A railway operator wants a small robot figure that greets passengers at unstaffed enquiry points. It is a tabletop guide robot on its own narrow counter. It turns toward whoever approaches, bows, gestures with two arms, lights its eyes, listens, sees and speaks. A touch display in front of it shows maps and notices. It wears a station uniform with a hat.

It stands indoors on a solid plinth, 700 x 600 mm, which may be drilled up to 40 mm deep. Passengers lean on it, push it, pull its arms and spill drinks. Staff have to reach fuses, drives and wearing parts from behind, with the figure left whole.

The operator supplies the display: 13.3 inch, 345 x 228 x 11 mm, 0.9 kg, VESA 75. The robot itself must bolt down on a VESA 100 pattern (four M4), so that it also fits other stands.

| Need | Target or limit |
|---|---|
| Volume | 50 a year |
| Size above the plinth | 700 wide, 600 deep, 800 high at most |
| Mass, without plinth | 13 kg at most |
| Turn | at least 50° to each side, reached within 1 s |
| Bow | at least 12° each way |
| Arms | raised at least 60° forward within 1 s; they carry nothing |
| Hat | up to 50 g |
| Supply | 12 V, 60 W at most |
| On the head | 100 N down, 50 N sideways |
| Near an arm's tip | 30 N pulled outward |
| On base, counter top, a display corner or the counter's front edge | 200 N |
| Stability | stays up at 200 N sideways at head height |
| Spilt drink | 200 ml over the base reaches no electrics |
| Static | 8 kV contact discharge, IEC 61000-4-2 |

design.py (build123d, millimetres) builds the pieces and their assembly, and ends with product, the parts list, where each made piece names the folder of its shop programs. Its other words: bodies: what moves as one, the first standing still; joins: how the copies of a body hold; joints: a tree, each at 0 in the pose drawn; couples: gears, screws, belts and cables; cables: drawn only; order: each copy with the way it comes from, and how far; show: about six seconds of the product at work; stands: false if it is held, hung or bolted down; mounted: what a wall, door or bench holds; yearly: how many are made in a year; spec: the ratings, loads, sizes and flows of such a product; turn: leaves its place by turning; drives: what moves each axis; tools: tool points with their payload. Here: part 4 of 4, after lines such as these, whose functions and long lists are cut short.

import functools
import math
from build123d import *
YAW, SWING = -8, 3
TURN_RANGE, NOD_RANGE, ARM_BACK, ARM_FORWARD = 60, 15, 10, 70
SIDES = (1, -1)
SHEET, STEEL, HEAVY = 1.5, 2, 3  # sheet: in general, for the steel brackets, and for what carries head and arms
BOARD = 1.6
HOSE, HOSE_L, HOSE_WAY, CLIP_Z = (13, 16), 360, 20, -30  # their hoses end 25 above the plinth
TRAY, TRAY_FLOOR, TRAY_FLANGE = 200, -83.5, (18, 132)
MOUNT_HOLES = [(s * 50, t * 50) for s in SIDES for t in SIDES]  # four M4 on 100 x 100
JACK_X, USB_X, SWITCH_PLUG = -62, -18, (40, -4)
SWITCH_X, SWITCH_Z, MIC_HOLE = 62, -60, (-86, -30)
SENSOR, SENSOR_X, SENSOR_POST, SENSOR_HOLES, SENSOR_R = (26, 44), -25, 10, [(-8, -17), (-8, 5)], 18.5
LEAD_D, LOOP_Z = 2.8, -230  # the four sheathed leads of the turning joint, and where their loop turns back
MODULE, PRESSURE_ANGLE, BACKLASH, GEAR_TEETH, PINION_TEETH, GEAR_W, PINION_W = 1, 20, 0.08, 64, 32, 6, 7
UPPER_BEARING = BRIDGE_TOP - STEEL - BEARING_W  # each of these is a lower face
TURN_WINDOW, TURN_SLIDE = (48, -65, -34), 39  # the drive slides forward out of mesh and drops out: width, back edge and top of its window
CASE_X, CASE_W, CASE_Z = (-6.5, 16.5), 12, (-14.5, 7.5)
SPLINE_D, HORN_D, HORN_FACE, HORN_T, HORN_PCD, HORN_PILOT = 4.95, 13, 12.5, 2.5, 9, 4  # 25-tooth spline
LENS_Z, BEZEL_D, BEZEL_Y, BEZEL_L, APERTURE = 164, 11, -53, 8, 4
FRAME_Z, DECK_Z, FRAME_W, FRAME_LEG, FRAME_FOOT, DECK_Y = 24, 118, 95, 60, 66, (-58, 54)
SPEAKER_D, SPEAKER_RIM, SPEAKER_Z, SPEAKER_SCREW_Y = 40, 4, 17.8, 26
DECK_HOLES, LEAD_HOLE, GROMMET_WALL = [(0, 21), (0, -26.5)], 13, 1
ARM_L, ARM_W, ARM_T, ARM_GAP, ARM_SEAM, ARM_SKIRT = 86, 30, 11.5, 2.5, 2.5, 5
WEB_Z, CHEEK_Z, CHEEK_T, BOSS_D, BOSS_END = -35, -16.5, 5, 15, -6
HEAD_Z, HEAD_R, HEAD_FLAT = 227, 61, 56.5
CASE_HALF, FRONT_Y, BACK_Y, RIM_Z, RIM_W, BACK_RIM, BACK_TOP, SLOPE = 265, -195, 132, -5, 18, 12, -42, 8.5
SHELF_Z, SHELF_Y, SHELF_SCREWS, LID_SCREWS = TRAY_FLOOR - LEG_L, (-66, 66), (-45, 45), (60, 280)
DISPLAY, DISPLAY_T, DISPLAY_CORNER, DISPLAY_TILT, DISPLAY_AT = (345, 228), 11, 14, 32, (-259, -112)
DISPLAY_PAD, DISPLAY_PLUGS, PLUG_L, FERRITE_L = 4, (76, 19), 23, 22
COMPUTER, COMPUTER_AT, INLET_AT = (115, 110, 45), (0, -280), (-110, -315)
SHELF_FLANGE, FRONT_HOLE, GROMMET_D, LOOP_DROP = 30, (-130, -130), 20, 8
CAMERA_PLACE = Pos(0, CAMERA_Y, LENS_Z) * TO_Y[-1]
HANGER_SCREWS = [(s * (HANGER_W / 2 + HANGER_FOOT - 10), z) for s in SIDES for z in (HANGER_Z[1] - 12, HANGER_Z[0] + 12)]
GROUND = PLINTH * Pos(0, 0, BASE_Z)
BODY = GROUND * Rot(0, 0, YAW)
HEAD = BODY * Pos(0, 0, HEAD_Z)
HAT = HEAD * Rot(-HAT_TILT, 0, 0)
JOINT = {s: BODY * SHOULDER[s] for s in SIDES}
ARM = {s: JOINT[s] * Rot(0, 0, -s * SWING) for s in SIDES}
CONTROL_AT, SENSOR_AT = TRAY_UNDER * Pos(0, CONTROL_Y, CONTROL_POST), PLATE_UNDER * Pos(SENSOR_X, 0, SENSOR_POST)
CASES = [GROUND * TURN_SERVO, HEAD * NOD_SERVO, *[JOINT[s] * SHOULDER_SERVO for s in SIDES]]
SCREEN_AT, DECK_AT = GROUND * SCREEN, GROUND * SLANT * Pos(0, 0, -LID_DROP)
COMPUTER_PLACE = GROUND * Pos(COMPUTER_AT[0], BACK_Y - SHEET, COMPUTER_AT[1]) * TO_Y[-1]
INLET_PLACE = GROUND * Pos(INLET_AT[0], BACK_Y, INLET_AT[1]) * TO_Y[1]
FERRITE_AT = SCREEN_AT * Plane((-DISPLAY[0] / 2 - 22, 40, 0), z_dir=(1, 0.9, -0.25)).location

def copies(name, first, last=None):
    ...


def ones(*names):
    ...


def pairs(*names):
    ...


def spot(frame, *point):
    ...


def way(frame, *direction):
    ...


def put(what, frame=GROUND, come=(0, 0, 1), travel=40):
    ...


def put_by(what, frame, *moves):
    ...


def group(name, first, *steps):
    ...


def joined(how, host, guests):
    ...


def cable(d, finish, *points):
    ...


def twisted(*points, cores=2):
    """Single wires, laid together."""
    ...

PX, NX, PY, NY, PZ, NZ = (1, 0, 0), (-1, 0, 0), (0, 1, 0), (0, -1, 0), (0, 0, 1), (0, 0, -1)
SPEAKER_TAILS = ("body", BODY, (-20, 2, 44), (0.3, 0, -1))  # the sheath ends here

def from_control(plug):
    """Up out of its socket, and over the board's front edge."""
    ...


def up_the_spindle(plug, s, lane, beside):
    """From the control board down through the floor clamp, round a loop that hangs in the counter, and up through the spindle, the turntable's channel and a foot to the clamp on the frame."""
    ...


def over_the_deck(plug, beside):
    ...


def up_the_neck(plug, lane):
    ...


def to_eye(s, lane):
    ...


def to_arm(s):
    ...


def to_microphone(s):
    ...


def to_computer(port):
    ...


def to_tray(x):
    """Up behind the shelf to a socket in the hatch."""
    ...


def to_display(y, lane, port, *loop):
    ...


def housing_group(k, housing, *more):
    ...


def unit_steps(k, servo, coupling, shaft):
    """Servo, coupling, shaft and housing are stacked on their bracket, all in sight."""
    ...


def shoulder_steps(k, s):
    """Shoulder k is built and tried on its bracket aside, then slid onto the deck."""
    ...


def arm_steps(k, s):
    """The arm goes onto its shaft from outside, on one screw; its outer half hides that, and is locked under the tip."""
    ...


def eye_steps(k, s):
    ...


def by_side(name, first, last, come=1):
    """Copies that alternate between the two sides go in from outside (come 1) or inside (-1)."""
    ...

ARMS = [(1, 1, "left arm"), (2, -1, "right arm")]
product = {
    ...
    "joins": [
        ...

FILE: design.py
        *[join for k in (1, 2) for join in (
            *joined("press", f"Frame leg-{k}", copies("Leg nut", 2 * k - 1, 2 * k)),
            *joined("press", f"Shoulder housing-{k}", copies("Bush", 2 * k - 1, 2 * k) + [f"Swing pin-{k}"]),
            *joined("weld", f"Foot rail-{k}", copies("Counter post", 2 * k - 1, 2 * k) + copies("Rail foot", 2 * k - 1, 2 * k)), [f"Outer arm-{k}", f"Inner arm-{k}", "snap"],
            [f"Drain hose-{k}", f"Drain spout-{k}", "press"], [f"Hose clip-{k}", f"Drain hose-{k}", "clamp"], [f"Deck pad-{k}", "Deck cloth-1", "glue"],
            [f"Microphone gasket-{k}", f"Microphone board-{k}", "glue"], [f"Eye ring-{k}", "Face shell-1", "glue"], [f"Eye centre-{k}", f"Eye ring-{k}", "glue"],
            [f"Ear-{k}", "Face shell-1", "snap"], [f"Ear-{k}", "Rear head shell-1", "snap"])],
        *joined("press", "Front shell-1", copies("Shell insert", 1, 4)),
        *joined("glue", "Front shell-1", ones("Camera bezel", "Tie", "Badge tape")),
        ["Camera window-1", "Camera bezel-1", "glue"], ["Camera gasket-1", "Camera window-1", "glue"], ["Name badge-1", "Badge tape-1", "glue"],
        ["Journal nut-1", "Nod bracket-1", "press"],
        *joined("press", "Yoke-1", copies("Yoke nut", 1, 6) + ["Bush-7"]),
        *joined("press", "Nod housing-1", copies("Bush", 5, 6)),
        *joined("sew", "Hat crown-1", ones("Hat lining", "Hat brim", "Hat band")),
        ["Hat badge-1", "Hat band-1", "sew"], ["Hat lining-1", "Face shell-1", "glue"],
        *joined("press", "Counter shelf-1", copies("Side nut", 1, 4) + copies("Shelf nut", 1, 4) + pairs("Stay nut")),
        *joined("press", "Counter deck-1", copies("Side nut", 5, 8)),
        *joined("press", "Counter front-1", copies("Post nut", 1, 4)),
        *joined("press", "Counter back-1", copies("Post nut", 5, 8) + copies("Door nut", 1, 4)),
        *[[f"Post cap-{k}", f"Counter post-{k}", "press"] for k in range(1, 5)],
        ["Deck cloth-1", "Counter deck-1", "glue"], ["Grommet-1", "Counter front-1", "snap"], ["Edge clip-1", "Counter shelf-1", "clamp"],
        *joined("press", "Display bracket-1", copies("Cup nut", 1, 4) + copies("Bracket nut", 1, 4)),
        *joined("press", "Display-1", pairs("Display plug")),
    ],
    # The ranges are the controller's. Stop pin, neck slot and swing pins meet 3 to 5 degrees beyond them.
    "joints": [
        {"name": "turn", "type": "hinge", "on": "base", "moves": "body", "at": spot(GROUND, 0, 0, UPPER_BEARING), "axis": PZ, "range": [-TURN_RANGE - YAW, TURN_RANGE - YAW]},
        {"name": "turn servo", "type": "hinge", "on": "base", "moves": "turn pinion", "at": spot(CASES[0], 0, 0, HORN_FACE), "axis": PZ},
        {"name": "nod", "type": "hinge", "on": "body", "moves": "head", "at": spot(HEAD, 0, 0, 0), "axis": way(HEAD, *PX), "range": [-NOD_RANGE, NOD_RANGE]},
        *[{"name": name, "type": "hinge", "on": "body", "moves": name, "at": spot(JOINT[s], 0, 0, (CHEEK_Z + BOSS_END) / 2), "axis": way(JOINT[s], 0, 0, -s), "range": [-ARM_BACK - SWING, ARM_FORWARD - SWING]} for k, s, name in ARMS],
    ],
    "couples": [{"follows": "turn servo", "drive": "turn", "ratio": -GEAR_TEETH / PINION_TEETH, "between": ["Servo pinion-1", "Spindle gear-1"]}],
    # Servo: 0.15 N m rated, 0.44 stalled. The gears double that, and the clutch caps it at 0.6. The arms' servos are limited to 0.2.
    # A pushed arm or head drives its servo back, with the encoder still true, until its stop takes the rest.
    "drives": [
        {"joint": "turn", "by": ["Servo case-1", "Servo horn-1"], "rated": 0.28, "peak": 0.6, "speed": 90},
        {"joint": "nod", "by": ["Servo case-2", "Servo horn-2"], "rated": 0.15, "peak": 0.44, "speed": 75},
        *[{"joint": name, "by": [f"Servo case-{k + 2}", f"Servo horn-{k + 2}"], "rated": 0.15, "peak": 0.2, "speed": 120} for k, s, name in ARMS],
    ],
    "tools": [*[{"on": f"Outer arm-{k}", "at": spot(ARM[s], 0, ARM_W / 2 - ARM_L, ARM_SKIRT), "payload_kg": 0} for k, s, name in ARMS],
              {"on": "Face shell-1", "at": spot(HEAD, 0, 0, HEAD_R), "payload_kg": 0.05}],
    # Rails: 12 V 5 A from a certified 60 W adapter, through the power inlet to the computer (which feeds the display) and to J1 of the control board, fused at 4 A (F1).
    #   6 V 5 A from U1, behind the staff switch on J3, which so cuts all four servos (1.2 A each when stalled).
    #   5 V 2 A from U2: amplifier, USB hub and, through a 0.75 A PTC (F4), eyes and camera. 3.3 V from U3: controller, angle sensor and, through a filter on each board, the microphones.
    #   At most: computer 15 W, display 8 W, servos at their limits (turn and nod 1.2 A, each arm 0.85 A) 28 W, 1.2 A on 5 V 7 W; together 58 W.
    # Turn servo: a 1.25 A PTC (F2) and J4. Nod and arm servos: a 3 A fuse (F3), J5 (XH, 3 A), the bus lead (AWG 22), and on the junction board a 1.25 A PTC before each PH socket and lead (AWG 24).
    #   Each servo has its driver and encoder inside, on one half-duplex line.
    # Eyes: Q1, J6 (PH), the blue lead and the junction board. Speaker: amplifier, J8 (ZH, which no other plug fits) and the white lead. Camera: hub port on J7.
    # Microphones: codec on J9 and J10. Angle sensor: SPI on J11. Computer: USB on J2, through a TVS array (U9) to the hub.
    # Bus and servo leads have three cores, USB four, the sensor lead six, the eye, speaker and supply leads two. A green strap bonds the display's bracket to the tray against static.
    # The four leads of the turning joint are sheathed and rated for 180 degrees of twist a metre; over 415 free between floor clamp and turntable, the turn gives them 145.
    # Finished leads are threaded as each link goes on, the largest plug first, and the three clamps are closed over them afterwards. Plugs, the strap's eyelets and the adapter aren't drawn
    "cables": [
        cable(LEAD_D, "black rubber", *up_the_spindle("bus", 1, 4.8, -1.5), *over_the_deck("bus", -2)),
        cable(LEAD_D, "blue rubber", *up_the_spindle("eyes", 1, 1.6, 1.5), *over_the_deck("eyes", 2)),
        cable(LEAD_D, "white rubber", *up_the_spindle("speaker", -1, -1.6, 1.5), ("body", BODY, (-44, 2, 72), PX), SPEAKER_TAILS),
        *twisted(SPEAKER_TAILS, ("body", BODY, (-13, 2, SPEAKER_Z + 7.5), (0.4, 0, -1))),
        cable(LEAD_D, "grey rubber", *up_the_spindle("camera", -1, -4.8, -1.5), ("body", BODY, (-38, -5, 80), (1, -0.3, 0.4)), ("body", BODY, (*DECK_HOLES[1], DECK_Z - 8), PZ),
              ("body", BODY, (*DECK_HOLES[1], LENS_Z - 20), PZ), ("body", BODY * CAMERA_PLACE, (0, -6, -4), PZ)),
        cable(2, "black rubber", *up_the_neck("nod", -2.2), ("body", HEAD, (-9, 3, -5), (-1, 0.4, 1)), ("body", HEAD, (-14, 5, 5), PZ), ("body", HEAD, (-7, 1, 13), PX), ("body", CASES[1], (13, 0, CASE_Z[0]), PZ)),
        *to_eye(1, 2.2), *to_eye(-1, 0), *[to_arm(s) for s in SIDES], *to_microphone(1), *to_microphone(-1),
        cable(2.4, "black rubber", *from_control("turn"), ("base", GROUND, (38, 15, -44), (0, -1, 0.3)), ("base", GROUND, (33, -36, -33), (-0.4, -1, 0.2)), ("base", CASES[0], (CASE_X[1], 0, -9), NX)),
        cable(3, "grey rubber", *from_control("sensor"), ("base", SENSOR_AT, (0, SENSOR[1] / 2, BOARD + 2.5), NY)),
        *[cable(1.8, "red rubber", ("base", CONTROL_AT, (SWITCH_PLUG[0] + s * 2, SWITCH_PLUG[1], BOARD + 9), PZ), ("base", GROUND, (SWITCH_X - 12 + s * 2, 56, -32), (1, -1, 0)),
                ("base", GROUND, (SWITCH_X + s * 3.5, 52, -48), (0, 0.5, -1)), ("base", GROUND, (SWITCH_X + s * 3.5, TRAY / 2 + SHEET - 17, SWITCH_Z), PY)) for s in SIDES],
        cable(3.5, "black rubber", ("base", INLET_PLACE, (-1.5, 0, -13), NZ), ("base", GROUND, (INLET_AT[0] - 4, 96, INLET_AT[1] + 30), PZ), *to_tray(JACK_X)),
        cable(3.5, "black rubber", ("base", INLET_PLACE, (1.5, 0, -13), NZ), ("base", GROUND, (INLET_AT[0] + 22, 98, INLET_AT[1]), PX), to_computer(-35)),
        cable(3.5, "grey rubber", ("base", COMPUTER_PLACE, (-COMPUTER[0] / 2, 35, 18), NX), ("base", GROUND, (COMPUTER_AT[0] - 75, 114, COMPUTER_AT[1] + 62), PZ), *to_tray(USB_X)),
        cable(2, "green rubber", ("base", GROUND, (*MOUNT_HOLES[-1], SHELF_Z - SHEET - 2.2), NZ), ("base", GROUND, (HANGER_SCREWS[-1][0], SHELF_Y[0], SHELF_Z - SHELF_FLANGE - 20), (-0.1, -1, -0.6)),
              ("base", GROUND, (HANGER_SCREWS[-1][0], FRONT_Y + 2 * SHEET + 2.2, HANGER_SCREWS[-1][1]), NY)),
        to_display(DISPLAY_PLUGS[0], 3, 12, ("base", SCREEN_AT, (-205, 84, 0), (0.1, 1, -0.6)), ("base", SCREEN_AT, (-186, 92, -6), PX), ("base", SCREEN_AT, (-145, 80, -12), (1, -0.8, -0.3))),
        to_display(DISPLAY_PLUGS[1], -3, -12, ("base", SCREEN_AT, (-204, 28, 3), (0.2, 1, -0.2)), ("base", FERRITE_AT, (0, 0, 0), PZ), ("base", FERRITE_AT, (0, 0, FERRITE_L), PZ), ("base", SCREEN_AT, (-152, 59, -17), (1, -0.3, -0.6))),
    ],
    "order": [
        {"put": ["Tray-1"]},
        put(copies("Tray leg", 1, 4) + copies("Floor plate nut", 1, 4) + pairs("Turn bracket nut"), travel=90),
        put(copies("Bridge nut", 1, 4) + copies("Board post", 1, 6), come=NZ, travel=20), put(pairs("Hatch nut"), come=NY, travel=10),
        *by_side("Lead grommet", 1, 2)(GROUND),
        group("spindle", "Spindle-1", put("Stop pin-1", come=NZ, travel=70), put("Stop buffer-1", come=NZ, travel=70)),
        group("turn axis", "Bearing housing-1", put(["Bearing outer ring-2", "Bearing inner ring-2"]), put(ones("Outer spacer", "Inner spacer")), put(ones("Bearing outer ring", "Bearing inner ring")),
              put("Bearing bridge-1", travel=100), put(copies("Housing screw", 1, 4)), put("@spindle", travel=80),
              *[put(copy, come=NZ, travel=50) for copy in (*ones("Thrust ring", "Drive washer", "Friction washer", "Spindle gear"), "Friction washer-2", "Drive washer-2", *ones("Disc spring", "Locknut", "Ring magnet"))]),
        put("@turn axis", travel=90), put(copies("Bridge screw", 1, 4), travel=90),
        group("turn drive", "Turn bracket-1", *[put(what, come=NZ, travel=60) for what in (ones("Servo case", "Servo horn"), pairs("Servo screw"), "Servo pinion-1", copies("Pinion screw", 1, 4))]),
        put_by("@turn drive", GROUND, (0, -TURN_SLIDE, 0), (0, 0, -90)), put(pairs("Turn bracket screw"), come=NZ),
        group("floor plate", "Floor plate-1", put(pairs("Sensor post"), come=NZ, travel=20), put("Sensor board-1"), put(copies("Board screw", 7, 8))),
        put("@floor plate", come=NZ), put(copies("Floor plate screw", 1, 4), come=NZ),
        put("Control board-1", travel=90), put(copies("Board screw", 1, 6), travel=90),
        group("hatch", "Tray hatch-1", put("Staff switch-1", come=PY)), put("@hatch", come=PY, travel=70), put(pairs("Hatch screw"), come=PY),
        *[group(f"microphone {k}", f"Microphone board-{k}", put(f"Microphone gasket-{k}")) for k in (1, 2)],
        group("cover", "Base cover-1", put(copies("Cover insert", 1, 6), come=NZ), put(pairs("Drain spout", "Acoustic membrane")), put(pairs("Mesh strip")),
              put("@microphone 1", come=NZ), put("@microphone 2", come=NZ), put(copies("Microphone screw", 1, 4), come=NZ), put(pairs("Drain hose"), come=NZ), put(pairs("Hose clip"), come=NZ, travel=HOSE_L)),
        put("@cover", travel=HOSE_L + 10), put(copies("Cover screw", 1, 6), come=NZ, travel=90),
        group("turntable", "Turntable-1", put(copies("Turntable insert", 1, 4)), put("Channel cover-1", come=NZ), put(pairs("Channel screw"), come=NZ)),
        put("@turntable"), *[put(copies(name, 1, 4)) for name in ("Turntable sleeve", "Turntable washer", "Turntable screw")],
        group("underbody", "Underbody-1", put(pairs("Lug insert"), BODY, PY), *[put(what, travel=50) for what in (*ones("Speaker gasket", "Speaker", "Speaker clamp"), pairs("Speaker screw"))]),
        put("@underbody"), put(copies("Foot sleeve", 1, 4)),
        group("camera", "Camera bracket-1", put(pairs("Camera post"), BODY, PY)),
        *[group(f"leg {k}", f"Frame leg-{k}", put(copies("Leg nut", 2 * k - 1, 2 * k), BODY, (-s, 0, 0), 10)) for k, s, _ in ARMS],
        group("frame", "Frame deck-1", put(copies("Deck nut", 1, 6) + pairs("Junction post"), come=NZ), put(copies("Deck nut", 7, 8), BODY, NY, 8),
              put(copies("Deck nut", 9, 10), BODY, NX, 8), put(copies("Deck nut", 11, 12), BODY, PX, 8), put(pairs("Deck grommet")),
              put(ones("Neck post", "Junction board")), put(copies("Neck screw", 1, 4), come=NZ, travel=110), put(copies("Board screw", 9, 10)), put("@camera"), put(pairs("Camera bracket screw"), travel=60),
              put("Camera-1", BODY, NY), put(pairs("Camera screw"), BODY, NY), put("Neck cup-1", travel=100), put(pairs("Neck cup screw"), come=NZ, travel=110),
              *[put(what, BODY, (s, 0, 0)) for k, s, _ in ARMS for what in (f"@leg {k}", copies("Leg screw", 2 * k - 1, 2 * k))]),
        put("@frame", travel=60), put(copies("Foot screw", 1, 4), travel=200),
        # The harness now lies from the control board to the frame, and its three clamps are closed over it.
        *[put(what, BODY, (s, 0, 0)) for k, s, _ in ARMS for what in (f"Cable clamp-{k}", copies("Clamp screw", 2 * k - 1, 2 * k))],
        put("Floor clamp-1", come=NY, travel=15), put(pairs("Floor clamp screw"), come=PY),
        *shoulder_steps(1, 1), *shoulder_steps(2, -1),
        group("nod bracket", "Nod bracket-1", put("Journal nut-1", HEAD, PX, 8)),
        housing_group(3, "Nod housing-1"),
        put("@nod bracket"), put(copies("Nod bracket screw", 1, 4)), *unit_steps(3, 2, "Nod coupling-1", "Nod shaft-1"),
        group("yoke", "Yoke-1", *by_side("Yoke nut", 1, 6, -1)(HEAD), put("Bush-7", HEAD, PX, 15)),
        put_by("@yoke", HEAD, (1.6, 0, 0), (0, 0, 50)), put("Yoke washer-1", HEAD, PX), put("Yoke screw-1", HEAD, PX), put("Nod journal-1", HEAD, NX), put("Journal screw-1", HEAD, NX),
        group("face", "Face shell-1", *eye_steps(1, 1), *eye_steps(2, -1)),
        *[put_by(half, HEAD, (0, s * 10, 9), (0, s * 12, 7), (0, s * 25, 5), (0, s * 50, 0)) for half, s in (("@face", -1), ("Rear head shell-1", 1))],
        *by_side("Head screw", 1, 6)(HEAD), *by_side("Ear", 1, 2)(HEAD),
        group("bezel", "Camera bezel-1", put("Camera window-1", BODY, PY), put("Camera gasket-1", BODY, PY)),
        group("chest", "Front shell-1", put(copies("Shell insert", 1, 4), BODY, PY, 80), put("@bezel", BODY, NY)),
        put("@chest", BODY, NY, 110), put(pairs("Chest screw", "Hem screw"), BODY, PY, 170),
        *arm_steps(1, 1), *arm_steps(2, -1),
        put("Rear shell-1", BODY, PY, 110), put(copies("Rear screw", 1, 4), BODY, PY),
        group("deck", "Counter deck-1", *by_side("Side nut", 5, 8, -1)(GROUND), put("Deck cloth-1", travel=60), put(pairs("Deck pad"))),
        group("display", "Display bracket-1", put(copies("Bracket nut", 1, 4), come=NY, travel=10), put(copies("Cup nut", 1, 4), SCREEN_AT), put(pairs("Corner cup"), SCREEN_AT, NZ),
              put(copies("Cup screw", 1, 4), SCREEN_AT, NZ), put("Display-1", SCREEN_AT), put(copies("Display screw", 1, 4), SCREEN_AT, NZ, 100), put(pairs("Display plug") + ["Ferrite-1"], come=NX)),
        group("front", "Counter front-1", *by_side("Post nut", 1, 4, -1)(GROUND), put("Grommet-1", come=NY)),
        group("back", "Counter back-1", *by_side("Post nut", 5, 8, -1)(GROUND), put(copies("Door nut", 1, 4), come=NY, travel=10), put("Computer-1", come=NY), put(copies("Computer screw", 1, 4), come=PY), put("Power inlet-1", come=PY), put("Inlet nut-1", come=NY)),
        *[group(f"stand {k}", f"Foot rail-{k}", put(copies("Rail foot", 2 * k - 1, 2 * k), come=NZ), put(copies("Counter post", 2 * k - 1, 2 * k)), put(copies("Post cap", 2 * k - 1, 2 * k))) for k in (1, 2)],
        group("counter", "Counter shelf-1", *by_side("Side nut", 1, 4, -1)(GROUND), put(copies("Shelf nut", 1, 4) + ["Edge clip-1"], come=NZ),
              put(pairs("Stay nut"), come=PY, travel=10), put("Display stay-1", come=NY), put(pairs("Stay screw"), come=NY),
              put("Cover bearer-1"), put(copies("Bearer screw", 1, 2)), put("Cross bearer-1", come=NX), put("Cover bearer-2", come=NX), put(copies("Bearer screw", 3, 4)), put("@deck", travel=60),
              put("Counter left side-1", come=PX), put(copies("Side screw", 1, 4), come=PX), put("@front", come=NY), put("@display", come=NY), put(copies("Bracket screw", 1, 4), come=PY), put("@back", come=PY, travel=60),
              put("Counter right side-1", come=NX), put(copies("Side screw", 5, 8), come=NX),
              *[put(what, come=(s, 0, 0), travel=50) for k, s, _ in ARMS for what in (f"@stand {k}", copies("Post screw", 4 * k - 3, 4 * k))], put(pairs("Corner guard"))),
        put("@counter", come=NZ, travel=HOSE_L + 20), put(copies("Mount screw", 1, 4), come=NZ, travel=310), put("Counter door-1", come=PY), put(copies("Door screw", 1, 4), come=PY),
        put(copies("Anchor", 1, 4), come=NZ), put(copies("Anchor washer", 1, 4)), put(copies("Anchor bolt", 1, 4)),
        group("hat", "Hat crown-1", put("Hat lining-1", HAT, NZ), put("Hat brim-1", HAT, PZ, 60), put("Hat band-1", HAT), put("Hat badge-1", HAT, NY)),
        put("@hat", HAT), put(ones("Tie", "Badge tape"), BODY, NY), put("Name badge-1", BODY, NY),
    ],
    "show": [
        {"light": True, "seconds": 0.4},
        {"move": {"turn": 45, "nod": -10}, "seconds": 1},
        {"move": {"nod": 15}, "seconds": 0.7},
        {"move": {"nod": -5, "left arm": 60}, "seconds": 0.8},
        {"move": {"turn": -40, "left arm": 0, "right arm": 65}, "seconds": 1.4},
        {"move": {"right arm": 25, "left arm": 45, "nod": 10}, "seconds": 0.7},
        {"move": {"turn": 0, "nod": 0, "left arm": 0, "right arm": 0}, "seconds": 1},
    ],
    # In a public place it is bolted down: a shove of 200 N at the head's height pulls 165 N on each of two anchors.
    "stands": False,
    "mounted": copies("Anchor", 1, 4),
    "spec": {"grams": 11400, "volts": 12, "watts": 60, "mates": [["Tray-1", "VESA 100"], ["Display bracket-1", "VESA 75"]],
             # A passenger leans on the head, pushes it aside, pulls at an arm's tip, leans on the base, the deck or the display's corner, or shoves the counter.
             "loads": [{"on": "Face shell-1", "newtons": 100, "way": NZ}, {"on": "Face shell-1", "newtons": 50, "way": PX},
                       {"on": "Inner arm-1", "newtons": 30, "way": way(ARM[1], *PZ), "at": spot(ARM[1], 0, ARM_W - ARM_L, ARM_GAP)},
                       {"on": "Outer arm-1", "newtons": 30, "way": way(ARM[1], *PZ), "at": spot(ARM[1], 0, ARM_W - ARM_L, ARM_GAP + ARM_T)},
                       {"on": "Display-1", "newtons": 200, "way": way(SCREEN_AT, *NZ), "at": spot(SCREEN_AT, 147, -83, DISPLAY_T)},
                       {"on": "Counter front-1", "newtons": 200, "way": PY, "at": spot(GROUND, CASE_HALF - 20, FRONT_Y, RIM_Z - 5)},
                       {"on": "Base cover-1", "newtons": 200, "way": NZ, "at": spot(GROUND, 140, -140, 0)}, {"on": "Counter deck-1", "newtons": 200, "way": NZ, "at": spot(DECK_AT, 205, 255, 0)}]},
}
